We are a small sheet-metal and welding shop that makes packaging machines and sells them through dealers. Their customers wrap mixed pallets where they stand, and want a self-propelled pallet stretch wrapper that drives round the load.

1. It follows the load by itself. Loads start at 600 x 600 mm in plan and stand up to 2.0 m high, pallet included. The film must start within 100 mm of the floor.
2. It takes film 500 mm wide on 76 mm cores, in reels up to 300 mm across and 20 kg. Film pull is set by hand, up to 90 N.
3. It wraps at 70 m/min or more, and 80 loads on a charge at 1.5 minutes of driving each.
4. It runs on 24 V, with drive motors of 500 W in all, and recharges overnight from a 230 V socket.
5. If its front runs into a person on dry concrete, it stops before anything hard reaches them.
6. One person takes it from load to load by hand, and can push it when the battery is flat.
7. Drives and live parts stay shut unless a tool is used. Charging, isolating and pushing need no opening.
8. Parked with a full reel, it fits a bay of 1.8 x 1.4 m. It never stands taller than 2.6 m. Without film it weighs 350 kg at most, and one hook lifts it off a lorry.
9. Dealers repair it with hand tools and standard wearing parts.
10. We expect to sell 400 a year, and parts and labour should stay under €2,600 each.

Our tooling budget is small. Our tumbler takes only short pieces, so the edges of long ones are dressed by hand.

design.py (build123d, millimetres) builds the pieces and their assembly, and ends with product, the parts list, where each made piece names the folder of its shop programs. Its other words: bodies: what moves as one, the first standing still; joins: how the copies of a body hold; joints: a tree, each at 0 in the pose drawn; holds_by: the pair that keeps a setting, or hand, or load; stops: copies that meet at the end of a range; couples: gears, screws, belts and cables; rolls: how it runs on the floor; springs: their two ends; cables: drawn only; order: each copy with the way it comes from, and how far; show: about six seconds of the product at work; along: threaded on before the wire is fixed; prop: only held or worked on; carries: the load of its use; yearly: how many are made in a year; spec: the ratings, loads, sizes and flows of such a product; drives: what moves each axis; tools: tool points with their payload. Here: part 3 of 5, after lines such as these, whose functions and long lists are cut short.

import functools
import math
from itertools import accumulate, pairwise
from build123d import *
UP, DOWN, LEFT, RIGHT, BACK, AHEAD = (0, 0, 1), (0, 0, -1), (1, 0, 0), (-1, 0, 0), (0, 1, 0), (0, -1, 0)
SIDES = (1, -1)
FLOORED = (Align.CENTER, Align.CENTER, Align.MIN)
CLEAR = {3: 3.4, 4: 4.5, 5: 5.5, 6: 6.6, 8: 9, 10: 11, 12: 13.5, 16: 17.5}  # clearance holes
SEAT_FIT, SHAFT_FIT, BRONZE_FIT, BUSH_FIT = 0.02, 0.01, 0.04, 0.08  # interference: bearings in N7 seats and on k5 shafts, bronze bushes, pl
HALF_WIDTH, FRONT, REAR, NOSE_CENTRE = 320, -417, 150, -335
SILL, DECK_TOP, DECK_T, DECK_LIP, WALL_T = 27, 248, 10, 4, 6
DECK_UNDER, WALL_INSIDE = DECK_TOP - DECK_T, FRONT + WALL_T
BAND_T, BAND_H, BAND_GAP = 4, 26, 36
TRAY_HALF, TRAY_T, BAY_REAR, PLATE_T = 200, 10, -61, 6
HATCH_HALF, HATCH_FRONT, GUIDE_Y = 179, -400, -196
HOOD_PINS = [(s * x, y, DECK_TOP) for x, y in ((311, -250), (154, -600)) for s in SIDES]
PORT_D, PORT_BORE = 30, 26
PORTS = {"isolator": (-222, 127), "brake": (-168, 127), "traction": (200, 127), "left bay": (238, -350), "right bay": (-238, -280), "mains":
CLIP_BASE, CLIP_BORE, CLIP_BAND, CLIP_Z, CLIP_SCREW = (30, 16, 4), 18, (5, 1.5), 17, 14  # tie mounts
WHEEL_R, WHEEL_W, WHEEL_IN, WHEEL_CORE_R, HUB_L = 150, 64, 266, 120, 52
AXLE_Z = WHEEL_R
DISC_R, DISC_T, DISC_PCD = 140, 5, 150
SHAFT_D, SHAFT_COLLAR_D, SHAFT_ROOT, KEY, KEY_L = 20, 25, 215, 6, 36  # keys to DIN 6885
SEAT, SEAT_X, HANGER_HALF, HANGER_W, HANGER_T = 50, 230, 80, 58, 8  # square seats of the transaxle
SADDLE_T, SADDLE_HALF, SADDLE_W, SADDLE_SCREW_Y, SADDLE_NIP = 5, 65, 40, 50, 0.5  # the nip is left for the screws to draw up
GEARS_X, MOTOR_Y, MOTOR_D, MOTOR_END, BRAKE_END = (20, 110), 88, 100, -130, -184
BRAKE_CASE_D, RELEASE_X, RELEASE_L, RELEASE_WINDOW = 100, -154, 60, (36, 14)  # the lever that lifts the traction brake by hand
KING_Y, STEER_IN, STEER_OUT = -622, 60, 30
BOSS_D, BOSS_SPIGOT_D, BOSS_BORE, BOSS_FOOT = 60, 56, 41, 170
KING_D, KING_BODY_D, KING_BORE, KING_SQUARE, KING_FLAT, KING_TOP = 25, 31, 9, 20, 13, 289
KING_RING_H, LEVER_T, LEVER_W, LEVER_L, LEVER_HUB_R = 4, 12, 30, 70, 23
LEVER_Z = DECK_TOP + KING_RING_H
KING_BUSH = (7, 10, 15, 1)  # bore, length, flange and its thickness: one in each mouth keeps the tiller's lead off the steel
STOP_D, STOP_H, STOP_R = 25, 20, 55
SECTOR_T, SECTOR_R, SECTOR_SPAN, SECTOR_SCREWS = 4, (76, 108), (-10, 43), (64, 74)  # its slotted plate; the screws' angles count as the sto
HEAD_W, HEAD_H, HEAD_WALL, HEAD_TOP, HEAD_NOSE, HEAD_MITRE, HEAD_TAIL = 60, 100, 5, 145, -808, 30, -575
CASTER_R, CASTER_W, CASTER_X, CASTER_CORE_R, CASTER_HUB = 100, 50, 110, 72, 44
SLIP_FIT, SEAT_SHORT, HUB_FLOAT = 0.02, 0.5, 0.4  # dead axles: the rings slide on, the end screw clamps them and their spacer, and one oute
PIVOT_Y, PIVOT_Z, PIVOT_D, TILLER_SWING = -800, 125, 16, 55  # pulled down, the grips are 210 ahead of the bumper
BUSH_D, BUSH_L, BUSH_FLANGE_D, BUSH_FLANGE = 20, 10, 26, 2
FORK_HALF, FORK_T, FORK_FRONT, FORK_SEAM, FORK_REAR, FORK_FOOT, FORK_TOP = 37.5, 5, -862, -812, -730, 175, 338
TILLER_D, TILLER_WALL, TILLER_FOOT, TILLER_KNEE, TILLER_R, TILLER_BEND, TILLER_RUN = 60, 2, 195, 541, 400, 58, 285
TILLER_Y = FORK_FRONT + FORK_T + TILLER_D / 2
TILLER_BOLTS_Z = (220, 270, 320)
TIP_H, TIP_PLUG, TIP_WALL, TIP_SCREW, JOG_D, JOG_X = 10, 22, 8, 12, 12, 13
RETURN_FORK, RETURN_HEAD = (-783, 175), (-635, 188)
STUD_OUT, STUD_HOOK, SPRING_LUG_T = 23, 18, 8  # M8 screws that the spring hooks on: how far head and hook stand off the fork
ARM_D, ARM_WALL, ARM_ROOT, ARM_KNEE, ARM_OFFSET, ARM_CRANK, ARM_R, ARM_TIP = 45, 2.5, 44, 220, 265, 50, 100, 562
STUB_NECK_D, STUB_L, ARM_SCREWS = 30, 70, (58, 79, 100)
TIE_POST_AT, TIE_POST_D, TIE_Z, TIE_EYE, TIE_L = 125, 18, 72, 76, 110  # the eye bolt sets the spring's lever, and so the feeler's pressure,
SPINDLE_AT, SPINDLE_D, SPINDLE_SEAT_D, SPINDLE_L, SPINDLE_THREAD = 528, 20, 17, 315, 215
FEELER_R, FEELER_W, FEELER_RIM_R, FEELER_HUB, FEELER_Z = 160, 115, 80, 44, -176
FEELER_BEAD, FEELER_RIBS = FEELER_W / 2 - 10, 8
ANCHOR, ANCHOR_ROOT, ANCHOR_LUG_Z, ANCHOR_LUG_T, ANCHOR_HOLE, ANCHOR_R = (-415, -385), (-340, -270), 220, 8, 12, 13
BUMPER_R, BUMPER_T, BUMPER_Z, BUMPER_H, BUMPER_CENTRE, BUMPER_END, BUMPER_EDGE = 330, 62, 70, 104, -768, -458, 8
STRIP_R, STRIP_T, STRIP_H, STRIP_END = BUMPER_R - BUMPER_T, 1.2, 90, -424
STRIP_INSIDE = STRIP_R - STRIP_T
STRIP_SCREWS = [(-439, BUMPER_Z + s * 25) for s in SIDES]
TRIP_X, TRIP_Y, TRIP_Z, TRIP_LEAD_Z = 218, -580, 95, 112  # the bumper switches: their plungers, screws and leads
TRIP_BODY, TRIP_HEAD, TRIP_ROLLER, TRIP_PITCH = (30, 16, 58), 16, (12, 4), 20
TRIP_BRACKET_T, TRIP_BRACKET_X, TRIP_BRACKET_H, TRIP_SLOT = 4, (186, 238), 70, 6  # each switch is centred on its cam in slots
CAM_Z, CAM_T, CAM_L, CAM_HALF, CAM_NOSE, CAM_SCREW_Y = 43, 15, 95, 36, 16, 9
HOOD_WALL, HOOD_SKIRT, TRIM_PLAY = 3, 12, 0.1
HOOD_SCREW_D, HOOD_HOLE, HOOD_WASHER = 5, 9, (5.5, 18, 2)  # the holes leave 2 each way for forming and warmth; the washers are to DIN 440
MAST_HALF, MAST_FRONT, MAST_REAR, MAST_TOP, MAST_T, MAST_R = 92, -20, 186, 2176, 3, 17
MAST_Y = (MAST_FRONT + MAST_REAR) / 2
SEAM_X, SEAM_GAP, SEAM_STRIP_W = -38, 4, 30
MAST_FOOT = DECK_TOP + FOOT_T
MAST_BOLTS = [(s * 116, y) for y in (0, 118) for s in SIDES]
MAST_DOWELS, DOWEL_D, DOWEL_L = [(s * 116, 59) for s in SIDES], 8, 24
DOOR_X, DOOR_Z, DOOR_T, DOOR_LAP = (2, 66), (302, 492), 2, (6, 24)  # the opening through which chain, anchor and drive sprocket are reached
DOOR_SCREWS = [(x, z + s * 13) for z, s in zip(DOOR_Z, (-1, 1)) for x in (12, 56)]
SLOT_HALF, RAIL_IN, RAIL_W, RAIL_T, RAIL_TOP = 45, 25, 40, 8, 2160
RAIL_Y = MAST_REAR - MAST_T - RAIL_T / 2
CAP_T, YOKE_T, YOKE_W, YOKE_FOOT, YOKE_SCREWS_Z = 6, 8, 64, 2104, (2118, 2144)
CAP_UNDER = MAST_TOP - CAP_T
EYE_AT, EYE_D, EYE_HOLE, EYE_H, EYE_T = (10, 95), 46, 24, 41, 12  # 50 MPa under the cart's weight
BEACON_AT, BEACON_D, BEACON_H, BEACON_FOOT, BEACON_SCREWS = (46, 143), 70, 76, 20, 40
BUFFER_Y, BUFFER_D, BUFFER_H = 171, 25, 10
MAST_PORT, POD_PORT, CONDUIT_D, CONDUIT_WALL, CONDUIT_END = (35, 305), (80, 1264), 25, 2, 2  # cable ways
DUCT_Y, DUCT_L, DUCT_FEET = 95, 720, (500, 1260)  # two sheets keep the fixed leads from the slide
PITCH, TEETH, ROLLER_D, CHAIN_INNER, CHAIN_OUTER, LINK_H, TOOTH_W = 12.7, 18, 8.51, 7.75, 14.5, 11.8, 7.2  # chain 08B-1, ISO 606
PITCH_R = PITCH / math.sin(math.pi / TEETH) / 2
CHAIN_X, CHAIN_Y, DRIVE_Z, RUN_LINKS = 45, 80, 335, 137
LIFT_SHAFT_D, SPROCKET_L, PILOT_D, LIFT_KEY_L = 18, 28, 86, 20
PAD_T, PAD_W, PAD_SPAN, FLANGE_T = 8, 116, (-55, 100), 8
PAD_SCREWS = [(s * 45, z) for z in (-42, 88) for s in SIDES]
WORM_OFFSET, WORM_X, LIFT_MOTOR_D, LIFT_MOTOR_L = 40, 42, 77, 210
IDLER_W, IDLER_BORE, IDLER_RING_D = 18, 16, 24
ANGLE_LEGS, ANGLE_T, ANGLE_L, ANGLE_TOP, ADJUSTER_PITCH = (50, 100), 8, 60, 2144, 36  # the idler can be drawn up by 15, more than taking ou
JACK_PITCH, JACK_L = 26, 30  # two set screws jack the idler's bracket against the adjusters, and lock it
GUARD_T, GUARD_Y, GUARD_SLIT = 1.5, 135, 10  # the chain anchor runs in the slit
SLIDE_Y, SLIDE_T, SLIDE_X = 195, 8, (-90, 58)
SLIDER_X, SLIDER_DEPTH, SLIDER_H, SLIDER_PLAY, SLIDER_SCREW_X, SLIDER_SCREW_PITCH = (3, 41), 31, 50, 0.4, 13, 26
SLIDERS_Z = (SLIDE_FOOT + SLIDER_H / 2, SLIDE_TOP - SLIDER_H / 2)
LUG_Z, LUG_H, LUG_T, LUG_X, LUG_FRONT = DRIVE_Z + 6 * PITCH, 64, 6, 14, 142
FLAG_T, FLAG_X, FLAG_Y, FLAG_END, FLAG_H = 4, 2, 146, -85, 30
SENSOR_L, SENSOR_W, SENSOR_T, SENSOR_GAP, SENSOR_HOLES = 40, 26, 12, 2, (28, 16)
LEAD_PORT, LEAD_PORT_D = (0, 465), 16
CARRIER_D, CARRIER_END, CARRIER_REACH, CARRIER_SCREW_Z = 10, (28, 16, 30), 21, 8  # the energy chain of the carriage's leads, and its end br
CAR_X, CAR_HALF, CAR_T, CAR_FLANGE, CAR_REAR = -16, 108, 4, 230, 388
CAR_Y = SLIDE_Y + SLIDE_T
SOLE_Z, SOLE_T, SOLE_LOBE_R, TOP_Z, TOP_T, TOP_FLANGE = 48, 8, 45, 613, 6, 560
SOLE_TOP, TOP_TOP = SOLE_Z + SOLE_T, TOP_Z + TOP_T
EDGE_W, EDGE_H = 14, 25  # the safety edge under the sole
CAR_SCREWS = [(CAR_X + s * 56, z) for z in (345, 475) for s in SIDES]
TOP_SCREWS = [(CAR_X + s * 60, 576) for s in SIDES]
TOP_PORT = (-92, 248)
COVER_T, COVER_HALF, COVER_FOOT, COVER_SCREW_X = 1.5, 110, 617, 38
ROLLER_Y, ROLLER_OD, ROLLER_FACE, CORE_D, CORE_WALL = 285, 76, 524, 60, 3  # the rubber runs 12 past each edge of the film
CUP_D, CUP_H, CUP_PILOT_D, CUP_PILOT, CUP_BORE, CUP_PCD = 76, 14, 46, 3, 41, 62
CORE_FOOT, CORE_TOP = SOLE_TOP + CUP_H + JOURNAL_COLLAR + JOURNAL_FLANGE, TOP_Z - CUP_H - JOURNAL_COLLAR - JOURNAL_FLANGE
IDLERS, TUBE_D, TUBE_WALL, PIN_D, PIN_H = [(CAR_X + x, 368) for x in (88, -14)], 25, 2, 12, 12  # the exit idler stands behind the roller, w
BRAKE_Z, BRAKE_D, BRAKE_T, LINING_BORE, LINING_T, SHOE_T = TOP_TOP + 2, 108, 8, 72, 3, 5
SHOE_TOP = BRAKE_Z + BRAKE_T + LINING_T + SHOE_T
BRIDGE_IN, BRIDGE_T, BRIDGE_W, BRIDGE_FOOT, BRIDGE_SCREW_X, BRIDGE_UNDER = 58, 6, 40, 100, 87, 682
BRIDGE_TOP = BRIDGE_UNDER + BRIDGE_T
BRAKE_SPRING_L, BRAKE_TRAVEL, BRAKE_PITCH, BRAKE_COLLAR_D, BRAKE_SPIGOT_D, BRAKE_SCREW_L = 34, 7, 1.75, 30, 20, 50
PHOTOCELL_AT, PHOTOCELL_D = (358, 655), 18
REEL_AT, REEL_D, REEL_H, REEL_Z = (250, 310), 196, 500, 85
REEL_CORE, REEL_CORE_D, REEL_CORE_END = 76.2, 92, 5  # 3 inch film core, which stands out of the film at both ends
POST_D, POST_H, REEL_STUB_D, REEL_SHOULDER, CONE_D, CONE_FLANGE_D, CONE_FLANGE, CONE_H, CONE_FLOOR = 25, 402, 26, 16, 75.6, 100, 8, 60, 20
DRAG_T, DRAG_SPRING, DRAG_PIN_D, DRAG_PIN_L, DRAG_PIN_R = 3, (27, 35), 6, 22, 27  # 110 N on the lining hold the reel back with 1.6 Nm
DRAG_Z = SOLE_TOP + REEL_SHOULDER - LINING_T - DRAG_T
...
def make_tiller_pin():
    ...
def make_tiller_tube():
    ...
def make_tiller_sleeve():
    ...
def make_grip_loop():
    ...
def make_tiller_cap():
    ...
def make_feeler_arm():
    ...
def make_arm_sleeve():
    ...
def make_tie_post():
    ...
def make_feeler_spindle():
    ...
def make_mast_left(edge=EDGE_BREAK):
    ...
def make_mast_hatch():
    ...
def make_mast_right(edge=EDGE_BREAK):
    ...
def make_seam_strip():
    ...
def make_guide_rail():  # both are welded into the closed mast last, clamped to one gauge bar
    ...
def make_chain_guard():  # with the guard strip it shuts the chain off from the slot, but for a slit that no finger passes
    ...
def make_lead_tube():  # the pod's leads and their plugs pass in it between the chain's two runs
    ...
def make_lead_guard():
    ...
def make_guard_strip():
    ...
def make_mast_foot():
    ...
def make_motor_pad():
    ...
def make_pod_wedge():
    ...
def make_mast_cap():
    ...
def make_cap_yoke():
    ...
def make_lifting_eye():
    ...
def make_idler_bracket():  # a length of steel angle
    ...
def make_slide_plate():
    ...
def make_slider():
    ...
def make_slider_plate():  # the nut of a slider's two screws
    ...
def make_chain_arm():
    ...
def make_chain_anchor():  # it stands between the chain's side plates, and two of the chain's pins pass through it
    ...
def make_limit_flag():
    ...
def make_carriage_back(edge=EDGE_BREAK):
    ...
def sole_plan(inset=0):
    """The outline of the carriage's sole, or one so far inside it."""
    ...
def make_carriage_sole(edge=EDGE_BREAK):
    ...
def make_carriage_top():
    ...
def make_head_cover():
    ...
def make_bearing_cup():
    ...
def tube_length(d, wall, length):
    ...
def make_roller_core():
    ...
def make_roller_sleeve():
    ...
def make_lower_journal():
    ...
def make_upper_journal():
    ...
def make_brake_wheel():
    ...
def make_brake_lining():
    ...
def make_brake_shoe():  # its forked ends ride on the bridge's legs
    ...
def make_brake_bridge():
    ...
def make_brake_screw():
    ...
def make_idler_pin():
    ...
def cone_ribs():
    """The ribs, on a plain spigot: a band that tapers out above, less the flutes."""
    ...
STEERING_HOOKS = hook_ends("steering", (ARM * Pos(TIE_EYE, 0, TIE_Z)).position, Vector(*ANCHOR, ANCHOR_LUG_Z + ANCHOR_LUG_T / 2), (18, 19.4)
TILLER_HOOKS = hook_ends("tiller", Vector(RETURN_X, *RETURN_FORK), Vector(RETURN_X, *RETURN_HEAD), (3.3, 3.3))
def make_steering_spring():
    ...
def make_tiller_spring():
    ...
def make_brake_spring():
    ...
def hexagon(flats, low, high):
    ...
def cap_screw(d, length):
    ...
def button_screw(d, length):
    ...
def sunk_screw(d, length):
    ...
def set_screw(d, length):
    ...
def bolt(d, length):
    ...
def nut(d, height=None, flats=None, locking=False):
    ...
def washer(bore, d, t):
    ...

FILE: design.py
@functools.cache
def inner_ring(number):
    bore, d, width = BEARINGS[number]
    with BuildPart() as ring:
        add(tube_length(bore + 0.32 * (d - bore), 0.16 * (d - bore), width))
        chamfer(rims(ring, (bore, 0), (bore, width)), RING_CORNER)
    return ring.part


@functools.cache
def outer_ring(number):
    bore, d, width = BEARINGS[number]
    seal, race = (bore + 0.32 * (d - bore)) / 2 + 0.05, (d - 0.26 * (d - bore)) / 2
    with BuildPart() as ring:
        revolve(outline((seal, 0.3), (race, 0.3), (race, 0), (d / 2, 0), (d / 2, width), (race, width), (race, width - 0.3), (seal, width - 0.3)), Axis.Z)
        chamfer(rims(ring, (d, 0), (d, width)), RING_CORNER)
    return ring.part


@functools.cache
def turned(*points):
    """A round bought part from half its section."""
    with BuildPart() as part:
        revolve(outline(*points), Axis.Z)
    return part.part


def flanged(bore, d, length, flange_d, flange, fit=BUSH_FIT):
    """A bush: the flange stands on z = 0, the barrel points down and is tight in a hole of d."""
    return turned((bore / 2, -length), ((d + fit) / 2, -length), ((d + fit) / 2, 0), (flange_d / 2, 0), (flange_d / 2, flange), (bore / 2, flange))


def dowel(d, length):  # ISO 2338
    ease = d / 10
    return turned((0, 0), (d / 2 - ease, 0), (d / 2, ease), (d / 2, length - ease), (d / 2 - ease, length), (0, length))


def make_clinch_nut():
    return turned((2, -0.9), (CLINCH_HOLE / 2, -0.9), (CLINCH_HOLE / 2, 0), (3.95, 0), (3.95, 2), (2, 2))


def studded(d, height, stud, length):
    """A buffer that stands on z = 0, with its stud pointing down."""
    return turned((0, -length), (stud / 2, -length), (stud / 2, 0), (d / 2, 0), (d / 2, height - 1), (d / 2 - 1, height), (0, height))


def keyway(d, start, length, width=KEY):
    """The room of a parallel key, half in a shaft along z and half in its hub, on the +x side."""
    with BuildPart() as key:
        with BuildSketch(Plane.YZ.offset(d / 2 - 3.5)):
            with Locations((0, start + length / 2)):
                SlotOverall(length, width, rotation=90)
        extrude(amount=width)
    return key.part


def make_wheel_key():
    return keyway(SHAFT_D, 8, KEY_L)


def make_sprocket_key():
    return keyway(LIFT_SHAFT_D, 0, LIFT_KEY_L)


# ---- Bought units ----

RELEASE_Y = MOTOR_Y + BRAKE_CASE_D / 2 + 3


def make_transaxle():
    with BuildPart() as case:
        add(rod(44, (2 - WHEEL_IN, 0, 0), (WHEEL_IN - 2, 0, 0)))
        with BuildSketch(Plane.YZ.offset(GEARS_X[0])):
            with Locations((MOTOR_Y / 2, 0)):
                SlotCenterToCenter(MOTOR_Y, MOTOR_D + 4)
        extrude(amount=GEARS_X[1] - GEARS_X[0])
        add(rod(MOTOR_D, (GEARS_X[0], MOTOR_Y, 0), (MOTOR_END, MOTOR_Y, 0)))
        add(rod(BRAKE_CASE_D, (MOTOR_END, MOTOR_Y, 0), (BRAKE_END, MOTOR_Y, 0)))
        add(rod(16, (RELEASE_X, MOTOR_Y, 0), (RELEASE_X, RELEASE_Y, 0)))  # the yoke of the hand release
        add(tap_hole(8, 14, (RELEASE_X, RELEASE_Y, 0), AHEAD), mode=Mode.SUBTRACT)
        add(block((MOTOR_END + 5, MOTOR_END + 45), (MOTOR_Y - 16, MOTOR_Y + 16), (0, MOTOR_D / 2 + 14)))  # terminal box
        for s in SIDES:
            with BuildSketch(Plane.YZ.offset(s * SEAT_X)):
                RectangleRounded(SEAT, SEAT, 6)
            extrude(amount=HANGER_W / 2, both=True)
            with BuildSketch(Plane.YZ.offset(s * (SEAT_X - HANGER_W / 2 - 0.3))):  # the shoulder that holds it sideways
                RectangleRounded(SEAT + 12, SEAT + 12, 12)
            extrude(amount=-s * 8)
            add(rod(SHAFT_COLLAR_D + 0.1, (s * SHAFT_ROOT, 0, 0), (s * WHEEL_IN, 0, 0)), mode=Mode.SUBTRACT)
    return case.part


def make_brake_lever():  # pushed aside, it lifts the brake so that the cart can be rolled; it is no joint here
    return turned((0, -12), (4, -12), (4, 0), (5, 0), (5, RELEASE_L - 30), (8, RELEASE_L - 30), (10, RELEASE_L - 4), (7, RELEASE_L), (0, RELEASE_L))


def make_half_shaft():
    with BuildPart() as shaft:
        add(rod(SHAFT_COLLAR_D, (0, 0, SHAFT_ROOT - WHEEL_IN + 0.1), (0, 0, 0)))
        Cylinder(SHAFT_D / 2, HUB_L, align=FLOORED)
        add(make_wheel_key(), mode=Mode.SUBTRACT)
        add(tap_hole(8, 22, (0, 0, HUB_L), DOWN), mode=Mode.SUBTRACT)
    return shaft.part


def tyre(radius, bead, width, edge):
    with BuildPart() as rubber:
        with BuildSketch(Plane.XZ) as section:
            with Locations(((radius + bead) / 2, 0)):
                Rectangle(radius - bead, width)
            fillet(section.vertices().group_by(Axis.X)[-1], edge)
        revolve(axis=Axis.Z)
    return rubber.part


def make_rear_tyre():
    return tyre(WHEEL_R, WHEEL_CORE_R, WHEEL_W, 10)


def make_rear_wheel():
    with BuildPart() as wheel:
        revolve(outline((SHAFT_D / 2, 0), (24, 0), (24, 26), (WHEEL_CORE_R - 6, 26), (WHEEL_CORE_R - 6, 0), (WHEEL_CORE_R, 0), (WHEEL_CORE_R, WHEEL_W), (WHEEL_CORE_R - 6, WHEEL_W),
                        (WHEEL_CORE_R - 6, 33), (24, 33), (24, HUB_L), (SHAFT_D / 2, HUB_L)), Axis.Z)
        for x, y in on_circle(DISC_PCD):
            add(rod(18, (x, y, 33), (x, y, WHEEL_W)))
            add(tap_hole(5, 14, (x, y, WHEEL_W), DOWN), mode=Mode.SUBTRACT)
        add(block((0, SHAFT_D / 2 + 2.8), (-KEY / 2, KEY / 2), (0, HUB_L)), mode=Mode.SUBTRACT)
    return wheel.part


def make_front_tyre():
    return tyre(CASTER_R, CASTER_CORE_R, CASTER_W, 12)


def wheel_centre(bearing, hub, radius, width, web):
    """A dished wheel with a bearing seat in each end of its hub; the upper one is deeper than its bearing."""
    seat, depth = bearing_seat(bearing)
    half = [(seat / 2, hub / 2), (seat / 2 + 4, hub / 2), (seat / 2 + 7, web / 2), (radius - 16, web / 2), (radius - 8, width / 2), (radius, width / 2)]
    low, high = depth - hub / 2, hub / 2 - depth - HUB_FLOAT
    return turned(*half, *[(r, -z) for r, z in half[::-1]], (seat / 2, low), (seat / 2 - 3, low), (seat / 2 - 3, high), (seat / 2, high))


def make_front_wheel():
    return wheel_centre(6204, CASTER_HUB, CASTER_CORE_R, CASTER_W - 4, 14)


def make_feeler_tyre():
    bead, lip = FEELER_BEAD, FEELER_RIM_R + 8
    with BuildPart() as rubber:
        with BuildSketch(Plane.XZ) as section:
            half = [(FEELER_RIM_R, bead), (lip, bead), (lip + 14, FEELER_W / 2), (FEELER_R, FEELER_W / 2)]
            Polygon(*[(r, -z) for r, z in half], *half[::-1], align=None)
            fillet(section.vertices().group_by(Axis.X)[-1], 36)
            fillet([v for v in section.vertices() if abs(v.X - half[2][0]) < 0.1], 26)
            with Locations(((FEELER_R + FEELER_RIM_R) / 2, 0)):  # the air space
                Ellipse(29, 42, mode=Mode.SUBTRACT)
            with Locations(*[(FEELER_R - sunk, s * z) for z, sunk in ((9, 0), (27, 1)) for s in SIDES]):  # tread grooves
                Rectangle(7, 3, mode=Mode.SUBTRACT)
        revolve(axis=Axis.Z)
    return rubber.part


def make_feeler_rim():
    bead, web = FEELER_BEAD, 16
    with BuildPart() as rim:
        add(wheel_centre(6203, FEELER_HUB, FEELER_RIM_R, 2 * bead, web))
        for s in SIDES:  # the lips that hold the tyre
            add(turned((FEELER_RIM_R - 10, s * bead), (FEELER_RIM_R + 7, s * bead), (FEELER_RIM_R + 7, s * (bead + 7)), (FEELER_RIM_R - 6, s * (bead + 7))))
        with BuildSketch(Plane.XZ) as section:  # the ribs of both dishes
            Polygon((34, -web / 2), (FEELER_RIM_R - 6, -bead), (FEELER_RIM_R - 6, bead), (34, web / 2), align=None)
        with PolarLocations(0, FEELER_RIBS):
            add(extrude(section.sketch, 2.5, both=True, mode=Mode.PRIVATE))
        with PolarLocations(50, FEELER_RIBS, 180 / FEELER_RIBS):
            Hole(13 / 2)
    return rim.part


def make_arm_plug():
    ribs = (ARM_D + BUSH_FIT) / 2 - ARM_WALL
    return turned((0, -12), (ribs, -12), (ribs, 0), (ARM_D / 2, 0), (ARM_D / 2, 6), (ARM_D / 2 - 2, 8), (0, 8))


def make_feeler_knob():
    return turned((0, -15), (4, -15), (4, 0), (11, 0), (18, 44), (17, 51), (11, 55), (0, 56))


def make_tie_rod():  # eye bolt to DIN 444
    with BuildPart() as eye_bolt:
        Cylinder(10, 10)
        add(rod(10, (8, 0, 0), (TIE_L, 0, 0)))
        Hole(10 / 2)
    return eye_bolt.part


def make_cap_nut():  # DIN 1587
    with BuildPart() as cap:
        add(hexagon(16, 0, 8))
        Cylinder(7.6, 20, align=FLOORED)
        fillet(rims(cap, (15.2, 20)), 7.3)
        Hole(10 / 2, 12)
    return cap.part


def make_bumper_switch():  # its roller lies on the origin, pressed in by 0.5; 1.3 more opens it. The plunger is no joint here
    d, width = TRIP_ROLLER
    with BuildPart() as switch:
        add(rod(d, (0, -width / 2, 0), (0, width / 2, 0)))
        Cylinder(d / 3, TRIP_HEAD, align=FLOORED)
        with Locations((0, 0, TRIP_HEAD)):
            Box(*TRIP_BODY, align=FLOORED)
        with spots(BACK, *TRIP_HOLES):
            Hole(4 / 2)
    return switch.part


def make_tie_mount():  # the loom runs along x through its tie
    width, band = CLIP_BAND
    with BuildPart() as mount:
        with Locations((CLIP_SCREW / 2, 0)):
            Box(*CLIP_BASE, align=FLOORED)
        Box(width, CLIP_BORE / 2, CLIP_Z, align=FLOORED)
        add(rod(CLIP_BORE + 2 * band, (-width / 2, 0, CLIP_Z), (width / 2, 0, CLIP_Z)))
        with spots(LEFT, (0, 0, CLIP_Z)):
            Hole(CLIP_BORE / 2)
        with Locations((CLIP_SCREW, 0)):
            Hole(CLEAR[5] / 2)
    return mount.part


def make_safety_edge():  # it opens at 30 N and gives 15 more, while the lift stops in 9
    with BuildPart() as edge:
        extrude(sole_plan() - sole_plan(EDGE_W), EDGE_H, dir=DOWN)
        fillet(edge.edges().group_by(Axis.Z)[0], 5)
    return edge.part


def make_carrier_bracket():  # its foot lies on x = 0
    with BuildPart() as bracket:
        Box(*CARRIER_END, align=(Align.MIN, Align.CENTER, Align.CENTER))
        with Locations((CARRIER_REACH, 0)):
            Hole(CARRIER_D / 2 + 0.25)
        with Locations(*CARRIER_SCREWS):
            Hole(4 / 2, 10)
    return bracket.part


def make_proximity_switch():  # it senses at x = 0
    with BuildPart() as sensor:
        Box(SENSOR_L, SENSOR_W, SENSOR_T, align=(Align.MIN, Align.CENTER, Align.MIN))
        with Locations(*SENSOR_SCREWS):
            Hole(4 / 2)
    return sensor.part


def make_photocell():
    return turned((0, -45), (PHOTOCELL_D / 2, -45), (PHOTOCELL_D / 2, 0), (12, 0), (12, 4), (8, 8), (0, 8))


GEARBOX_FACE = MAST_HALF + PAD_T - CHAIN_X
SPROCKET_END = SPROCKET_L - TOOTH_W / 2


def make_lift_gearmotor():
    worm = (WORM_OFFSET, GEARBOX_FACE + FLANGE_T + WORM_X)
    with BuildPart() as case:
        with BuildSketch(Plane.XY.offset(GEARBOX_FACE)):
            with Locations((0, sum(PAD_SPAN) / 2)):
                RectangleRounded(PAD_W, PAD_SPAN[1] - PAD_SPAN[0], 8)
            with Locations(*PAD_SCREWS):
                Circle(CLEAR[6] / 2, mode=Mode.SUBTRACT)
        extrude(amount=FLANGE_T)
        add(rod(PILOT_D, (0, 0, GEARBOX_FACE - 4), (0, 0, GEARBOX_FACE + 86)))
        add(rod(54, (50, *worm), (-60, *worm)))
        add(rod(LIFT_MOTOR_D, (-60, *worm), (-LIFT_MOTOR_L, *worm)))
        add(rod(25.1, (0, 0, 0), (0, 0, GEARBOX_FACE + 60)), mode=Mode.SUBTRACT)
    return case.part


def make_lift_shaft():
    with BuildPart() as shaft:
        add(rod(LIFT_SHAFT_D, (0, 0, -TOOTH_W / 2), (0, 0, SPROCKET_END)))
        add(rod(25, (0, 0, SPROCKET_END), (0, 0, GEARBOX_FACE + 59.9)))
        add(make_sprocket_key(), mode=Mode.SUBTRACT)
        add(tap_hole(8, 18, (0, 0, -TOOTH_W / 2)), mode=Mode.SUBTRACT)
    return shaft.part


def toothed_rim():
    with BuildSketch(Plane.XY.offset(-TOOTH_W / 2)) as rim:
        Circle(PITCH_R + 2.7)
        with PolarLocations(PITCH_R, TEETH):
            Circle(ROLLER_D / 2 + 0.1, mode=Mode.SUBTRACT)
            Polygon((-2, -3.6), (4, -5.9), (4, 5.9), (-2, 3.6), align=None, mode=Mode.SUBTRACT)
    return rim.sketch


def make_drive_sprocket():
    with BuildPart() as sprocket:
        extrude(toothed_rim(), TOOTH_W)
        Cylinder(50 / 2, SPROCKET_END, align=FLOORED)
        Hole(LIFT_SHAFT_D / 2)
        add(block((0, LIFT_SHAFT_D / 2 + 2.8), (-KEY / 2, KEY / 2), (-TOOTH_W, SPROCKET_L)), mode=Mode.SUBTRACT)
    return sprocket.part


def make_idler_sprocket():
    with BuildPart() as sprocket:
        extrude(toothed_rim(), TOOTH_W)
        Cylinder(46 / 2, 12)
        Hole(IDLER_RING_D / 2 + 0.05)
    return sprocket.part


def make_idler_ring():
    with BuildPart() as ring:
        Cylinder(IDLER_RING_D / 2, IDLER_W)
        Hole(IDLER_BORE / 2)
    return ring.part


def make_chain():  # the links of each side are drawn as one band
    run, anchor = RUN_LINKS * PITCH, LUG_Z - DRIVE_Z
    straight = [(s * PITCH_R, k * PITCH) for k in range(1, RUN_LINKS) for s in SIDES]
    wrapped = [(s * x, run * (s > 0) + s * y) for x, y in on_circle(2 * PITCH_R, TEETH, 0)[: TEETH // 2 + 1] for s in SIDES]
    with BuildPart() as chain:
        with BuildSketch(*[Plane.XY.offset(z) for z in (CHAIN_INNER / 2, -CHAIN_OUTER / 2)]):
            with Locations((0, run / 2)):
                SlotCenterToCenter(run, 2 * PITCH_R + LINK_H, rotation=90)
                SlotCenterToCenter(run, 2 * PITCH_R - LINK_H, rotation=90, mode=Mode.SUBTRACT)
        extrude(amount=(CHAIN_OUTER - CHAIN_INNER) / 2)
        with Locations(*[(x, y) for x, y in straight + wrapped if x < 0 or abs(y - anchor) > 1.5 * PITCH]):
            Cylinder(ROLLER_D / 2, CHAIN_INNER)
        with Locations(*[(PITCH_R, anchor + s * PITCH) for s in SIDES]):
            Cylinder(4.45 / 2, CHAIN_INNER)
    return chain.part


def make_star_knob():
    with BuildPart() as knob:
        Cylinder(13, 14, align=FLOORED)
        with BuildSketch(Plane.XY.offset(14)):
            Circle(30)
            with PolarLocations(36, 7):
                Circle(10, mode=Mode.SUBTRACT)
        extrude(amount=14)
        Hole(12 / 2, 20)
    return knob.part


def make_film_reel():
    with BuildPart() as reel:
        add(tube_length(REEL_D, (REEL_D - REEL_CORE_D) / 2, REEL_H))
        fillet(rims(reel, (REEL_D, 0), (REEL_D, REEL_H)), 6)
    return reel.part


def make_film_core():  # with the grooves that the base cone's ribs press into the card
    with BuildPart() as core:
        add(tube_length(REEL_CORE_D, (REEL_CORE_D - REEL_CORE) / 2, REEL_H + 2 * REEL_CORE_END))
        add(Pos(0, 0, -CONE_FLANGE) * cone_ribs(), mode=Mode.SUBTRACT)
    return core.part


def make_beacon():
    with BuildPart() as beacon:
        with BuildSketch(Plane.XZ):
            with BuildLine():
                Polyline((0, BEACON_H), (0, 0), (BEACON_D / 2, 0), (BEACON_D / 2, BEACON_FOOT))
                Bezier((BEACON_D / 2, BEACON_FOOT), (BEACON_D / 2, 0.8 * BEACON_H), (BEACON_D / 4, BEACON_H), (0, BEACON_H))
            make_face()
        revolve(axis=Axis.Z)
        for s in SIDES:
            add(tap_hole(5, 12, (s * BEACON_SCREWS / 2, 0, 0)), mode=Mode.SUBTRACT)
    return beacon.part


def push_button(d, depth):
    """A round button with a threaded barrel, its bezel on z = 0."""
    return turned((0, -depth), (d / 2, -depth), (d / 2, 0), (0.66 * d, 0), (0.66 * d, 0.18 * d), (0.5 * d, 0.24 * d), (0.48 * d, 0.16 * d), (0, 0.2 * d))


def make_stop_button():
    return turned((0, -38), (BUTTON_D / 2, -38), (BUTTON_D / 2, 0), (15, 0), (15, 20), (20, 22), (20, 31), (14, 36), (0, 38))


def make_encoder():
    with BuildPart() as encoder:
        Box(12, 12, 6.5, align=FLOORED)
        Cylinder(3, 18, align=FLOORED)
        add(block((1.5, 3), (-3, 3), (10, 18)), mode=Mode.SUBTRACT)
    return encoder.part


def make_dial_knob():
    bore = (6 - 0.025) / 2  # a light push fit on the encoder's flatted shaft
    with BuildPart() as knob:
        add(turned((bore, 0), (DIAL_D / 2, 0), (DIAL_D / 2, 5), (DIAL_D / 2 - 3, 8), (0, 9), (0, 6), (bore, 6)))
        add(block((1.5, 3), (-3, 3), (0, 6)))
    return knob.part


def make_key():
    with BuildPart() as key:
        Box(12, 12, 4, align=FLOORED)
        Cylinder(KEY_CAP_D / 2 - 0.2, POD_WALL - KEYPAD_Z - 0.5, align=FLOORED)
    return key.part


def make_display():
    with BuildPart() as display:
        Box(DISPLAY_W, DISPLAY_H, FOIL_T - KEYPAD_Z, align=FLOORED)
    return display.part


@functools.cache
def socket(series, poles):
    """A keyed header with its plug in it."""
    pitch, ends, depth, height = SERIES[series]
    with BuildPart() as header:
        Box(pitch * (poles - 1) + ends, depth, height, align=FLOORED)
        add(block((-1, 1), (depth / 2 - 0.9, depth / 2), (3, height)), mode=Mode.SUBTRACT)
    return header.part


def make_terminal_block():
    with BuildPart() as terminal:
        Box(*TERMINAL_BLOCK, align=FLOORED)
        with Locations(*[(s * TERMINAL_PITCH / 2, 0, TERMINAL_BLOCK[2]) for s in SIDES]):
            Hole(1.9, 3)
    return terminal.part


@functools.cache
def pillar(d, height, stud=0):
    """A hexagon spacer, tapped above; below it has a stud, or is tapped through."""
    with BuildPart() as spacer:
        add(hexagon(d + 2.5, 0, height))
        add(rod(d, (0, 0, 2 * (stud > 0)), (0, 0, height)), mode=Mode.SUBTRACT)
        if stud:
            add(rod(d, (0, 0, -stud), (0, 0, 0)))
    return spacer.part


def make_battery():
    with BuildPart() as battery:
        with BuildSketch():
            RectangleRounded(*BATTERY[:2], 8)
        extrude(amount=BATTERY[2])
        with Locations(*[(0, s * TERMINAL_Y, BATTERY[2]) for s in SIDES]):
            Cylinder(9, TERMINAL_H, align=FLOORED)
        with Locations(*[(0, s * (BATTERY[1] - BATTERY_GRIP[1]) / 2, BATTERY[2] - BATTERY_GRIP[2]) for s in SIDES]):  # grips
            Box(*BATTERY_GRIP, mode=Mode.SUBTRACT)
    return battery.part


def make_battery_pad():
    with BuildPart() as pad:
        Box(FOAM_L, STRAP_W, FOAM_T, align=(Align.CENTER, Align.CENTER, Align.MAX))
    return pad.part


def make_charger():
    with BuildPart() as charger:
        Box(*CHARGER, align=FLOORED)
        Box(CHARGER[0] + 40, CHARGER[1], 2, align=FLOORED)
        with Locations((0, 0, CHARGER[2])):  # cooling fins
            with GridLocations(0, 10, 1, 9):
                Box(CHARGER[0], 6, 16, mode=Mode.SUBTRACT)
        with Locations(*CHARGER_SCREWS):
            Hole(CLEAR[5] / 2)
    return charger.part


def stud_case(width, height):
    """A case on a base with two fixing holes, and two terminal studs on top."""
    with BuildPart() as case:
        Box(width, FIXING_PITCH + 14, 4, align=FLOORED)
        Box(width, FIXING_PITCH - 16, height, align=FLOORED)
        with GridLocations(0, 32, 1, 2):
            Cylinder(4, height + 10, align=FLOORED)
        with GridLocations(0, FIXING_PITCH, 1, 2):
            Hole(CLEAR[5] / 2)
    return case.part


def make_fuse_holder():
    return stud_case(26, 22)


def make_small_fuse_holder():
    return stud_case(18, 14)


def make_contactor():
    return stud_case(44, 56)


def make_traction_controller():  # its base sheds the heat into the deck
    width, length, height = CONTROLLER
    with BuildPart() as controller:
        Box(width, length, 4, align=FLOORED)
        Box(width, CONTROLLER_PITCH - 16, height - 8, align=FLOORED)
        with GridLocations(0, 24, 1, 4):  # studs for battery and motor
            Cylinder(4, height, align=FLOORED)
        with Locations((24, 0)):  # control socket
            Box(10, 30, height, align=FLOORED)
        with GridLocations(0, CONTROLLER_PITCH, 1, 2):
            Hole(CLEAR[5] / 2)
    return controller.part


def make_isolator():
    with BuildPart() as isolator:
        add(rod(46, (0, 0, -34), (0, 0, 0)))
        Cylinder(BUTTON_D / 2, 20, align=FLOORED)
        add(block((-10, 10), (-3, 3), (20, 40)))
        for s in SIDES:
            add(rod(8, (s * 12, 0, -44), (s * 12, 0, -34)))
    return isolator.part


def make_earth_lug():
    with BuildPart() as lug:
        with BuildSketch():
            Circle(5)
            Rectangle(18, 5, align=(Align.MIN, Align.CENTER))
            Circle(5.3 / 2, mode=Mode.SUBTRACT)
        extrude(amount=1)
    return lug.part


def make_mains_inlet():
    with BuildPart() as inlet:
        with BuildSketch():
            RectangleRounded(*INLET_SIZE, 3)
        extrude(amount=-22)
        Box(INLET_SCREWS + 10, 22, 3, align=FLOORED)
        with Locations((0, 0, -14)):
            Box(*INLET_MOUTH, 17, align=FLOORED, mode=Mode.SUBTRACT)
        with GridLocations(INLET_SCREWS, 0, 2, 1):
            Hole(CLEAR[3] / 2)
    return inlet.part


def make_inlet_cover():
    with BuildPart() as cover:
        Box(INLET_MOUTH[0] + BUSH_FIT, INLET_MOUTH[1] + BUSH_FIT, 8, align=(Align.CENTER, Align.CENTER, Align.MAX))
        with BuildSketch():
            RectangleRounded(INLET_MOUTH[0] + 6, INLET_MOUTH[1] + 12, 4)
        extrude(amount=3)
    return cover.part


def strung(hooks):
    """The place of a tension spring, with its hooks upright."""
    way = (hooks[1] - hooks[0]).normalized()
    return Plane(hooks[0], x_dir=Vector(UP) - way * way.Z, z_dir=way).location


FLIP = Rot(180, 0, 0)
KING = Pos(0, KING_Y)
REEL = Pos(*REEL_AT)
BUMPER = Pos(0, BUMPER_CENTRE, BUMPER_Z)
KEYPAD = PANEL * Pos(0, 0, KEYPAD_Z)
KEYPAD_BACK = KEYPAD * Pos(0, 0, -BOARD_T)
POWER_TOP = POWER * Pos(0, 0, BOARD_T)
KING_BEARINGS = [KING * Pos(0, 0, z) for z in (BOSS_FOOT, DECK_TOP - BEARINGS[6005][2])]
CASTER_BEARINGS = [wheel * Pos(0, 0, z) for wheel in CASTERS for z in (-CASTER_HUB / 2, CASTER_HUB / 2 - BEARINGS[6204][2])]
FEELER_BEARINGS = [FEELER * Pos(0, 0, z) for z in (-FEELER_HUB / 2, FEELER_HUB / 2 - BEARINGS[6203][2])]
CUPS = [ROLLER * Pos(0, 0, SOLE_TOP), ROLLER * Pos(0, 0, TOP_Z) * FLIP]
ROLLER_BEARINGS = [cup * Pos(0, 0, CUP_H - BEARINGS[6005][2]) for cup in CUPS]
IDLER_PINS = [place for at in IDLERS for place in (Pos(*at, SOLE_TOP), Pos(*at, TOP_Z) * FLIP)]
REEL_BEARING = REEL * Pos(0, 0, SOLE_TOP + REEL_SHOULDER)
SHAFT_ENDS = [*(wheel * Pos(0, 0, HUB_L) for wheel in WHEELS), *(wheel * Pos(0, 0, CASTER_HUB / 2) for wheel in CASTERS), FEELER * FLIP * Pos(0, 0, FEELER_HUB / 2), DRIVE * FLIP * Pos(0, 0, TOOTH_W / 2)]
FORK_STUD, LUG_STUD = (pose((FORK_HALF, *at), LEFT) for at in (RETURN_FORK, RETURN_HEAD))
SPINDLE_CLAMPS = [ARM * pose((SPINDLE_AT, -ARM_OFFSET, s * ARM_D / 2), (0, 0, s)) for s in SIDES]
STRIP_CLAMPS = [pose((s * STRIP_R, *at), (s, 0, 0)) for s in SIDES for at in STRIP_SCREWS]
LEAD_BUSHINGS = [pose((0, KING_Y, HEAD_TOP - HEAD_WALL), DOWN), *(pose((LEAD_PORT[0], y, LEAD_PORT[1]), way) for y, way in ((SLIDE_Y, AHEAD), (CAR_Y + CAR_T, BACK))), Pos(*TOP_PORT, TOP_TOP),
                 Pos(*BEACON_AT, CAP_UNDER) * FLIP, Pos(*TOP_PORT, SOLE_TOP)]
KING_BUSHES = [KING * Pos(0, 0, KING_TOP), KING * Pos(0, 0, HEAD_TOP) * FLIP]
TRIP_CAMS = [Pos(s * STRIP_INSIDE, TRIP_Y, CAM_Z) * Rot(0, 0, 90 - 90 * s) for s in SIDES]
TRIP_SWITCHES = [Pos(s * TRIP_X, TRIP_Y, TRIP_ROLLER_Z) for s in SIDES]
YOKE_CLAMPS = [pose((s * MAST_HALF, MAST_Y, z), (s, 0, 0)) for s in SIDES for z in YOKE_SCREWS_Z]
PIVOT = pose((FORK_HALF, PIVOT_Y, PIVOT_Z), RIGHT)
BRAKE_SCREW = ROLLER * Pos(0, 0, SHOE_TOP + BRAKE_SPRING_L)
KNOB_NUT = ROLLER * Pos(0, 0, BRIDGE_TOP + HEXAGONS[12][2] + BRAKE_TRAVEL)
BATTERY_PADS = [Pos(0, BATTERY_Y, BATTERY_TOP + FOAM_SQUEEZED), Plane((FOAM_T / 2, BATTERY_Y, FOAM_Z), x_dir=BACK, z_dir=LEFT).location, Plane((0, BAY_REAR, FOAM_Z), x_dir=LEFT, z_dir=BACK).location]
PHOTOCELL = pose((CAR_X - COVER_HALF, *PHOTOCELL_AT), RIGHT)

SOCKETS = [(kind, POWER_TOP * Pos(*at)) for kind, at in POWER_SOCKETS.values()] + [(kind, KEYPAD_BACK * Pos(*at) * FLIP) for kind, at in KEYPAD_SOCKETS.values()]
SOCKET_NAMES = {(series, poles): f"{POLES[poles]} way " + {"XH": "socket", "VH": "power socket", "PH": "small socket"}[series] for (series, poles), _ in SOCKETS}

if __name__ == "__main__":
    assembly = Compound(children=[
        Pos() * make_deck(),  # Deck-1
        Pos() * make_skirt(),  # Skirt-1
        Pos() * make_battery_tray(),  # Battery tray-1
        Pos(0, BAY_REAR, SILL) * make_bulkhead(),  # Bulkhead-1
        *[Pos(s * TRAY_HALF, GUIDE_Y + PLATE_T / 2, SILL) * Rot(0, 0, 90 - 90 * s) * make_guide_plate() for s in SIDES],  # Guide plate
        Pos(0, REAR) * make_rear_wall(),  # Rear wall-1
        *[Pos(s * SEAT_X, 0, AXLE_Z + SEAT / 2) * make_axle_hanger() for s in SIDES],  # Axle hanger
        KING * Pos(0, 0, BOSS_FOOT) * make_steering_boss(),  # Steering boss-1
        Pos() * make_nose_rib(),  # Nose rib-1
        *[Pos(0, NOSE_CENTRE, DECK_UNDER - BAND_H / 2) * Rot(0, 90 - 90 * s, 0) * make_nose_band() for s in SIDES],  # Nose band
        Pos(0, 0, ANCHOR_LUG_Z) * make_anchor_lug(),  # Anchor lug-1
        *[Pos(0, 0, DECK_TOP) * Rot(0, 0, 90 - 90 * s) * make_wheel_guard() for s in SIDES],  # Wheel guard
        *[Pos(s * STRIP_INSIDE, FRONT, BUMPER_Z) * Rot(0, 90 - 90 * s, 0) * make_bumper_lug() for s in SIDES],  # Bumper lug
        *[Pos(0, 0, TRIP_Z) * Rot(0, 90 - 90 * s, 0) * make_trip_bracket() for s in SIDES],  # Trip bracket
        *[Pos(at) * make_hood_pin() for at in HOOD_PINS],  # Hood pin
        *[place * make_hood_lug() for place in HOOD_LUGS],  # Hood lug
        Pos(0, 0, TRIM_PLAY) * make_hood(),  # Hood-1
        *[place * make_hood_block() for place in HOOD_BLOCKS],  # Hood block
        *[place * washer(*HOOD_WASHER) for place in TAIL_CLAMPS + NOSE_CLAMPS],  # Hood washer
        *[place * Pos(0, 0, HOOD_WASHER[2]) * button_screw(HOOD_SCREW_D, 20) for place in TAIL_CLAMPS + NOSE_CLAMPS],  # Hood screw
        *[place * flanged(PORT_BORE, PORT_D, DECK_T, PORT_D + 4, 2) for place in [*(Pos(*at, DECK_TOP) for at in PORTS.values()), pose((-MAST_HALF, *MAST_PORT), RIGHT)]],  # Cable bushing
        *[place * flanged(LEAD_PORT_D - 4, LEAD_PORT_D, 4, LEAD_PORT_D + 3, 1.5) for place in LEAD_BUSHINGS],  # Lead bushing
        *[pose(at, BACK) * flanged(LEAD_PORT_D - 4, LEAD_PORT_D, WALL_T + 2, LEAD_PORT_D + 3, 1.5) for at in BUMPER_PORTS],  # Skirt bushing
        *[clip * make_tie_mount() for loom in CLIPS.values() for clip in loom],  # Tie mount
        *[Pos(*at, DECK_TOP + CLIP_BASE[2]) * button_screw(5, 12) for at in CLIP_SCREWS],  # Mount screw

        Pos(0, 0, AXLE_Z) * make_transaxle(),  # Transaxle-1
        *[wheel * make_half_shaft() for wheel in WHEELS],  # Half shaft
        pose((RELEASE_X, RELEASE_Y, AXLE_Z), BACK) * make_brake_lever(),  # Brake lever-1
        *[Pos(s * SEAT_X, 0, AXLE_Z + SEAT / 2) * make_saddle() for s in SIDES],  # Saddle
        *[pose((s * SEAT_X, t * SADDLE_SCREW_Y, AXLE_Z + SEAT / 2 - SADDLE_NIP - SADDLE_T), DOWN) * cap_screw(8, 14) for s in SIDES for t in SIDES],  # Saddle screw
        *[wheel * make_wheel_key() for wheel in WHEELS],  # Wheel key
        *[wheel * make_rear_wheel() for wheel in WHEELS],  # Rear wheel
        *[wheel * Pos(0, 0, WHEEL_W / 2) * make_rear_tyre() for wheel in WHEELS],  # Rear tyre
        *[wheel * Pos(0, 0, WHEEL_W) * make_wheel_disc() for wheel in WHEELS],  # Wheel disc
        *[wheel * Pos(*at, WHEEL_W + DISC_T) * sunk_screw(5, 16) for wheel in WHEELS for at in on_circle(DISC_PCD)],  # Disc screw
        *[end * washer(*END_WASHER) for end in SHAFT_ENDS],  # End washer
        *[end * Pos(0, 0, END_WASHER[2]) * button_screw(8, 16) for end in SHAFT_ENDS],  # End screw

        Pos() * make_head_tube(),  # Head tube-1
        Pos(0, 0, HEAD_TOP) * make_head_plate(),  # Head plate-1
        KING * Pos(0, 0, HEAD_TOP) * make_kingpin(),  # Kingpin-1
        pose((0, KING_Y, CASTER_R), LEFT) * make_front_axle(),  # Front axle-1
        Pos(FORK_HALF - FORK_T) * make_spring_lug(),  # Spring lug-1
        ARM * make_arm_post(),  # Arm post-1
        ARM * Rot(0, 90, 0) * make_arm_stub(),  # Arm stub-1
        *[place * inner_ring(6005) for place in KING_BEARINGS],  # Kingpin inner ring
        *[place * outer_ring(6005) for place in KING_BEARINGS],  # Kingpin outer ring
        KING_BEARINGS[0] * Pos(0, 0, BEARINGS[6005][2]) * make_kingpin_sleeve(),  # Kingpin sleeve-1
        KING * Pos(0, 0, DECK_TOP) * make_kingpin_spacer(),  # Kingpin spacer-1
        KING * Pos(0, 0, LEVER_Z) * make_stop_lever(),  # Stop lever-1
        KING * Pos(0, 0, LEVER_Z + LEVER_T) * washer(*WASHERS[16]),  # Kingpin washer-1
        KING * Pos(0, 0, LEVER_Z + LEVER_T + WASHERS[16][2]) * nut(16, locking=True),  # Kingpin nut-1
        *[place * flanged(KING_BUSH[0], KING_BORE, *KING_BUSH[1:]) for place in KING_BUSHES],  # Kingpin bush
        *[Pos(at) * studded(STOP_D, STOP_H, 8, DECK_T) for at in STEERING_STOPS],  # Steering stop
        *[place * make_proximity_switch() for place in [CORNER_SENSOR, *LIMIT_SENSORS]],  # Proximity switch
        SECTOR * make_switch_plate(),  # Switch plate-1
        *[CORNER_SENSOR * at * Pos(0, 0, -SECTOR_T) * FLIP * sunk_screw(4, 12) for at in SENSOR_SCREWS],  # Corner switch screw
        *[Pos(*at, DECK_TOP + SECTOR_T) * button_screw(5, 12) for at in SECTOR_CLAMPS],  # Switch plate screw
        *[wheel * make_front_wheel() for wheel in CASTERS],  # Front wheel
        *[wheel * make_front_tyre() for wheel in CASTERS],  # Front tyre
        *[place * inner_ring(6204) for place in CASTER_BEARINGS],  # Front inner ring
        *[place * outer_ring(6204) for place in CASTER_BEARINGS],  # Front outer ring
        *[place * Pos(0, 0, BEARINGS[6204][2]) * make_front_spacer() for place in CASTER_BEARINGS[::2]],  # Front spacer

        Pos() * make_fork_front(),  # Fork front-1
        *[Pos(x) * make_fork_cheek() for x in (FORK_HALF - FORK_T, -FORK_HALF)],  # Fork cheek
        *[pose((s * HEAD_W / 2, PIVOT_Y, PIVOT_Z), (s, 0, 0)) * flanged(PIVOT_D + 0.06, BUSH_D, BUSH_L, BUSH_FLANGE_D, BUSH_FLANGE, BRONZE_FIT) for s in SIDES],  # Tiller bush
        PIVOT * make_tiller_pin(),  # Tiller pin-1
        PIVOT * Pos(0, 0, 2 * FORK_HALF) * washer(*WASHERS[12]),  # Pivot washer-1
        PIVOT * Pos(0, 0, 2 * FORK_HALF + WASHERS[12][2]) * nut(12, locking=True),  # Pivot nut-1
        Pos() * make_tiller_tube(),  # Tiller tube-1
        pose((0, TILLER_Y, TILLER_FOOT), DOWN) * flanged(TILLER_D - 16, TILLER_D - 2 * TILLER_WALL, 12, TILLER_D, 3),  # Tiller insert-1
        *[pose((0, TILLER_Y - TILLER_D / 2, z), BACK) * make_tiller_sleeve() for z in TILLER_BOLTS_Z],  # Tiller sleeve
        *[place * make_grip_loop() for place in GRIPS],  # Grip loop
        *[pose((0, FORK_FRONT, z), AHEAD) * button_screw(8, 80) for z in TILLER_BOLTS_Z],  # Tiller screw
        *[pose((0, TILLER_Y + TILLER_D / 2, z), BACK) * nut(8, locking=True) for z in TILLER_BOLTS_Z],  # Tiller nut
        TILLER_TIP * make_tiller_cap(),  # Tiller cap-1
        TILLER_TIP * pose((0, TILLER_D / 2, -TIP_SCREW), BACK) * button_screw(4, 10),  # Tiller cap screw-1
        *[TILLER_TIP * Pos(s * JOG_X, 0, TIP_H) * push_button(JOG_D, 20) for s in SIDES],  # Drive button
        FORK_STUD * Pos(0, 0, STUD_OUT) * cap_screw(8, 35),  # Fork stud-1
        LUG_STUD * Pos(0, 0, STUD_OUT) * cap_screw(8, 30),  # Lug stud-1
        *[place * nut(8) for place in (FORK_STUD, FORK_STUD * Pos(0, 0, -FORK_T) * FLIP, LUG_STUD * Pos(0, 0, SPRING_LUG_T - FORK_T))],  # Stud nut
        strung(TILLER_HOOKS) * make_tiller_spring(),  # Tiller spring-1

        ARM * make_feeler_arm(),  # Feeler arm-1
        SPINDLE_CLAMPS[1] * FLIP * make_arm_sleeve(),  # Arm sleeve-1
        ARM * Pos(TIE_POST_AT) * make_tie_post(),  # Tie post-1
        *[ARM * Pos(at, 0, -ARM_D / 2) * FLIP * button_screw(8, 20) for at in ARM_SCREWS],  # Arm screw
        ARM * pose((ARM_TIP, -ARM_OFFSET, 0), LEFT) * make_arm_plug(),  # Arm plug-1
        ARM * Pos(TIE_EYE, 0, TIE_Z) * make_tie_rod(),  # Tie rod-1
        *[ARM * pose((TIE_POST_AT + s * TIE_POST_D / 2, 0, TIE_Z), (s, 0, 0)) * nut(10) for s in SIDES],  # Tie nut
        ARM * pose((TIE_EYE + TIE_L - 11, 0, TIE_Z), LEFT) * make_cap_nut(),  # Tie cap-1
        strung(STEERING_HOOKS) * make_steering_spring(),  # Steering spring-1
        FEELER * Pos(0, 0, -FEELER_HUB / 2) * make_feeler_spindle(),  # Feeler spindle-1
        *[place * washer(*WASHERS[20]) for place in SPINDLE_CLAMPS],  # Spindle washer
        *[place * Pos(0, 0, WASHERS[20][2]) * nut(20) for place in SPINDLE_CLAMPS],  # Spindle nut
        FEELER * Pos(0, 0, SPINDLE_L - FEELER_HUB / 2) * make_feeler_knob(),  # Feeler knob-1
        FEELER * make_feeler_rim(),  # Feeler rim-1
        FEELER * make_feeler_tyre(),  # Feeler tyre-1
        *[place * inner_ring(6203) for place in FEELER_BEARINGS],  # Feeler inner ring
        *[place * outer_ring(6203) for place in FEELER_BEARINGS],  # Feeler outer ring
        FEELER_BEARINGS[0] * Pos(0, 0, BEARINGS[6203][2]) * make_feeler_spacer(),  # Feeler spacer-1

        BUMPER * make_bumper_strip(),  # Bumper strip-1
        BUMPER * make_bumper_pad(),  # Bumper pad-1
        *[place * make_trip_cam() for place in TRIP_CAMS],  # Trip cam
        *[place * pose((STRIP_T, s * CAM_SCREW_Y, 0), LEFT) * button_screw(5, 16) for place in TRIP_CAMS for s in SIDES],  # Cam screw
        *[place * make_bumper_switch() for place in TRIP_SWITCHES],  # Bumper switch
        *[place * Pos(0, -TRIP_BRACKET_T) * pose(at, AHEAD) * button_screw(4, 16) for place in TRIP_SWITCHES for at in TRIP_HOLES],  # Bumper switch screw
        *[place * washer(*WIDE_WASHER) for place in STRIP_CLAMPS],  # Bumper washer
        *[place * Pos(0, 0, WIDE_WASHER[2]) * button_screw(8, 12) for place in STRIP_CLAMPS],  # Bumper screw

        Pos(0, 0, DECK_TOP) * make_mast_foot(),  # Mast foot-1
        Pos() * make_mast_left(),  # Mast left-1
        Pos() * make_mast_right(),  # Mast right-1
        Pos(SEAM_X, MAST_FRONT + MAST_T, MAST_FOOT) * make_seam_strip(),  # Seam strip-1
        *[Pos(s * (RAIL_IN + RAIL_W / 2), RAIL_Y, MAST_FOOT) * make_guide_rail() for s in SIDES],  # Guide rail
        Pos() * make_chain_guard(),  # Chain guard-1
        Pos(CHAIN_X + GUARD_SLIT / 2, GUARD_Y, MAST_FOOT) * make_guard_strip(),  # Guard strip-1
        pose((-GUARD_T - CONDUIT_END, *POD_PORT), LEFT) * make_lead_tube(),  # Lead tube-1
        *[Pos(-GUARD_T, DUCT_Y, z) * make_lead_guard() for z in DUCT_FEET],  # Lead guard
        DRIVE * Pos(0, 0, MAST_HALF - CHAIN_X) * make_motor_pad(),  # Motor pad-1
        PANEL * Pos(0, 0, -POD_WALL) * make_pod_wedge(),  # Pod wedge-1
        *[place * make_clinch_nut() for place in [*(PANEL * Pos(*at, -POD_WALL - WEDGE_T) * FLIP for at in POD_SCREWS), *(pose((x, MAST_FRONT + MAST_T, z), BACK) for x, z in DOOR_SCREWS)]],  # Clinch nut
        Pos(0, MAST_FRONT) * make_mast_hatch(),  # Mast hatch-1
        *[pose((x, MAST_FRONT - DOOR_T, z), AHEAD) * button_screw(4, 8) for x, z in DOOR_SCREWS],  # Hatch screw
        *[Pos(*at, DECK_UNDER) * dowel(DOWEL_D, DOWEL_L) for at in MAST_DOWELS],  # Mast dowel
        *[Pos(*at, MAST_FOOT) * washer(*WASHERS[10]) for at in MAST_BOLTS],  # Mast washer
        *[Pos(*at, MAST_FOOT + WASHERS[10][2]) * bolt(10, 25) for at in MAST_BOLTS],  # Mast bolt
        Pos(0, 0, CAP_UNDER) * make_mast_cap(),  # Mast cap-1
        Pos(0, MAST_Y, CAP_UNDER) * make_cap_yoke(),  # Cap yoke-1
        Pos(*EYE_AT, MAST_TOP) * make_lifting_eye(),  # Lifting eye-1
        *[place * washer(*WIDE_WASHER) for place in YOKE_CLAMPS],  # Yoke washer
        *[place * Pos(0, 0, WIDE_WASHER[2]) * button_screw(8, 12) for place in YOKE_CLAMPS],  # Yoke screw
        Pos(*BEACON_AT, MAST_TOP) * make_beacon(),  # Beacon-1
        *[Pos(BEACON_AT[0] + s * BEACON_SCREWS / 2, BEACON_AT[1], CAP_UNDER) * FLIP * button_screw(5, 16) for s in SIDES],  # Beacon screw
        *[pose((0, BUFFER_Y, z), way) * studded(BUFFER_D, BUFFER_H, 6, CAP_T) for z, way in ((MAST_FOOT, UP), (CAP_UNDER, DOWN))],  # Lift buffer
        *[sensor * at * Pos(0, 0, -MAST_T) * FLIP * button_screw(4, 12) for sensor in LIMIT_SENSORS for at in SENSOR_SCREWS],  # Limit switch screw

        DRIVE * make_lift_gearmotor(),  # Lift gearmotor-1
        DRIVE * make_lift_shaft(),  # Lift shaft-1
        DRIVE * make_sprocket_key(),  # Sprocket key-1
        DRIVE * make_drive_sprocket(),  # Drive sprocket-1
        *[DRIVE * Pos(*at, GEARBOX_FACE + FLANGE_T) * cap_screw(6, 14) for at in PAD_SCREWS],  # Gearmotor screw
        DRIVE * make_chain(),  # Chain-1
        IDLER * make_idler_sprocket(),  # Idler sprocket-1
        IDLER * make_idler_ring(),  # Idler sprocket ring-1
        Pos(CHAIN_X - IDLER_W / 2 - ANGLE_T, CHAIN_Y, ANGLE_TOP) * FLIP * make_idler_bracket(),  # Idler bracket-1
        IDLER * Pos(0, 0, IDLER_W / 2) * bolt(16, 50),  # Idler bolt-1
        IDLER * FLIP * Pos(0, 0, IDLER_W / 2 + ANGLE_T) * nut(16, locking=True),  # Idler nut-1
        *[Pos(*at, MAST_TOP) * cap_screw(8, 45) for at in ADJUSTERS],  # Chain adjuster
        *[Pos(*at, ANGLE_TOP + JACK_L) * set_screw(8, JACK_L) for at in JACKS],  # Jack screw
        Pos(0, SLIDE_Y) * make_slide_plate(),  # Slide plate-1
        Pos(0, 0, LUG_Z) * make_chain_arm(),  # Chain arm-1
        Pos(CHAIN_X, 0, LUG_Z) * make_chain_anchor(),  # Chain anchor-1
        Pos(0, 0, LUG_Z) * make_limit_flag(),  # Limit flag-1
        *[Pos(0, SLIDE_Y, z) * Rot(0, 90 - 90 * s, 0) * make_slider() for z in SLIDERS_Z for s in SIDES],  # Slider
        *[Pos(s * SLIDER_SCREW_X, SLIDE_Y - SLIDER_DEPTH, z) * make_slider_plate() for z in SLIDERS_Z for s in SIDES],  # Slider plate
        *[pose((x, CAR_Y, z), BACK) * washer(*SLIDER_WASHER) for x, z in SLIDER_SCREWS],  # Slider washer
        *[pose((x, CAR_Y + SLIDER_WASHER[2], z), BACK) * cap_screw(6, 50) for x, z in SLIDER_SCREWS],  # Slider screw
        *[place * make_carrier_bracket() for place in CARRIER_ENDS],  # Carrier bracket
        *[place * at * Pos(0, 0, t) * button_screw(4, 12) for place, t in zip(CARRIER_ENDS, (MAST_T, FLAG_T)) for at in CARRIER_SCREWS],  # Carrier screw

        Pos() * make_carriage_back(),  # Carriage back-1
        Pos(0, 0, SOLE_Z) * make_carriage_sole(),  # Carriage sole-1
        Pos(0, 0, SOLE_Z) * make_safety_edge(),  # Safety edge-1
        Pos() * make_carriage_top(),  # Carriage top-1
        *[pose((x, CAR_Y + CAR_T, z), BACK) * cap_screw(8, 12) for x, z in CAR_SCREWS],  # Carriage screw
        *[pose((x, CAR_Y, z), AHEAD) * button_screw(6, 12) for x, z in TOP_SCREWS],  # Top plate screw

        *[place * make_bearing_cup() for place in CUPS],  # Bearing cup
        *[pose((*at, z), way) * sunk_screw(5, 16) for z, way in ((SOLE_Z, DOWN), (TOP_TOP, UP)) for at in CUP_SCREWS],  # Cup screw
        *[place * inner_ring(6005) for place in ROLLER_BEARINGS],  # Roller inner ring
        *[place * outer_ring(6005) for place in ROLLER_BEARINGS],  # Roller outer ring
        ROLLER * Pos(0, 0, CORE_FOOT) * make_roller_core(),  # Roller core-1
        ROLLER * Pos(0, 0, (CORE_FOOT + CORE_TOP - ROLLER_FACE) / 2) * make_roller_sleeve(),  # Roller sleeve-1
        ROLLER * Pos(0, 0, CORE_FOOT) * FLIP * make_lower_journal(),  # Lower journal-1
        ROLLER * Pos(0, 0, CORE_TOP) * make_upper_journal(),  # Upper journal-1
        ROLLER * Pos(0, 0, BRAKE_Z) * make_brake_wheel(),  # Brake wheel-1
        *[place * make_brake_lining() for place in (ROLLER * Pos(0, 0, BRAKE_Z + BRAKE_T), REEL * Pos(0, 0, DRAG_Z + DRAG_T))],  # Brake lining
        ROLLER * Pos(0, 0, SHOE_TOP - SHOE_T) * make_brake_shoe(),  # Brake shoe-1
        ROLLER * Pos(0, 0, SHOE_TOP) * make_brake_spring(),  # Brake spring-1
        ROLLER * Pos(0, 0, TOP_TOP) * make_brake_bridge(),  # Brake bridge-1
        *[Pos(*at, TOP_TOP + BRIDGE_T) * cap_screw(6, 12) for at in BRIDGE_SCREWS],  # Bridge screw
        ROLLER * Pos(0, 0, BRIDGE_TOP) * nut(12),  # Bridge nut-1
        BRAKE_SCREW * make_brake_screw(),  # Brake screw-1
        KNOB_NUT * nut(12, 6),  # Knob nut-1
        KNOB_NUT * Pos(0, 0, 6) * make_star_knob(),  # Brake knob-1
        Pos(CAR_X) * make_head_cover(),  # Head cover-1
        *[ROLLER * Pos(s * COVER_SCREW_X, 0, BRIDGE_TOP + COVER_T) * button_screw(5, 8) for s in SIDES],  # Cover screw
        PHOTOCELL * make_photocell(),  # Photocell-1
        PHOTOCELL * FLIP * Pos(0, 0, COVER_T) * nut(PHOTOCELL_D, 4, 24),  # Photocell nut-1
        *[place * make_idler_pin() for place in IDLER_PINS],  # Idler pin
        *[pose((*at, z), way) * button_screw(5, 16) for at in IDLERS for z, way in ((SOLE_Z, DOWN), (TOP_TOP, UP))],  # Idler pin screw
        *[place * Pos(0, 0, PIN_H) * inner_ring(608) for place in IDLER_PINS],  # Idler inner ring
        *[place * Pos(0, 0, PIN_H) * outer_ring(608) for place in IDLER_PINS],  # Idler outer ring
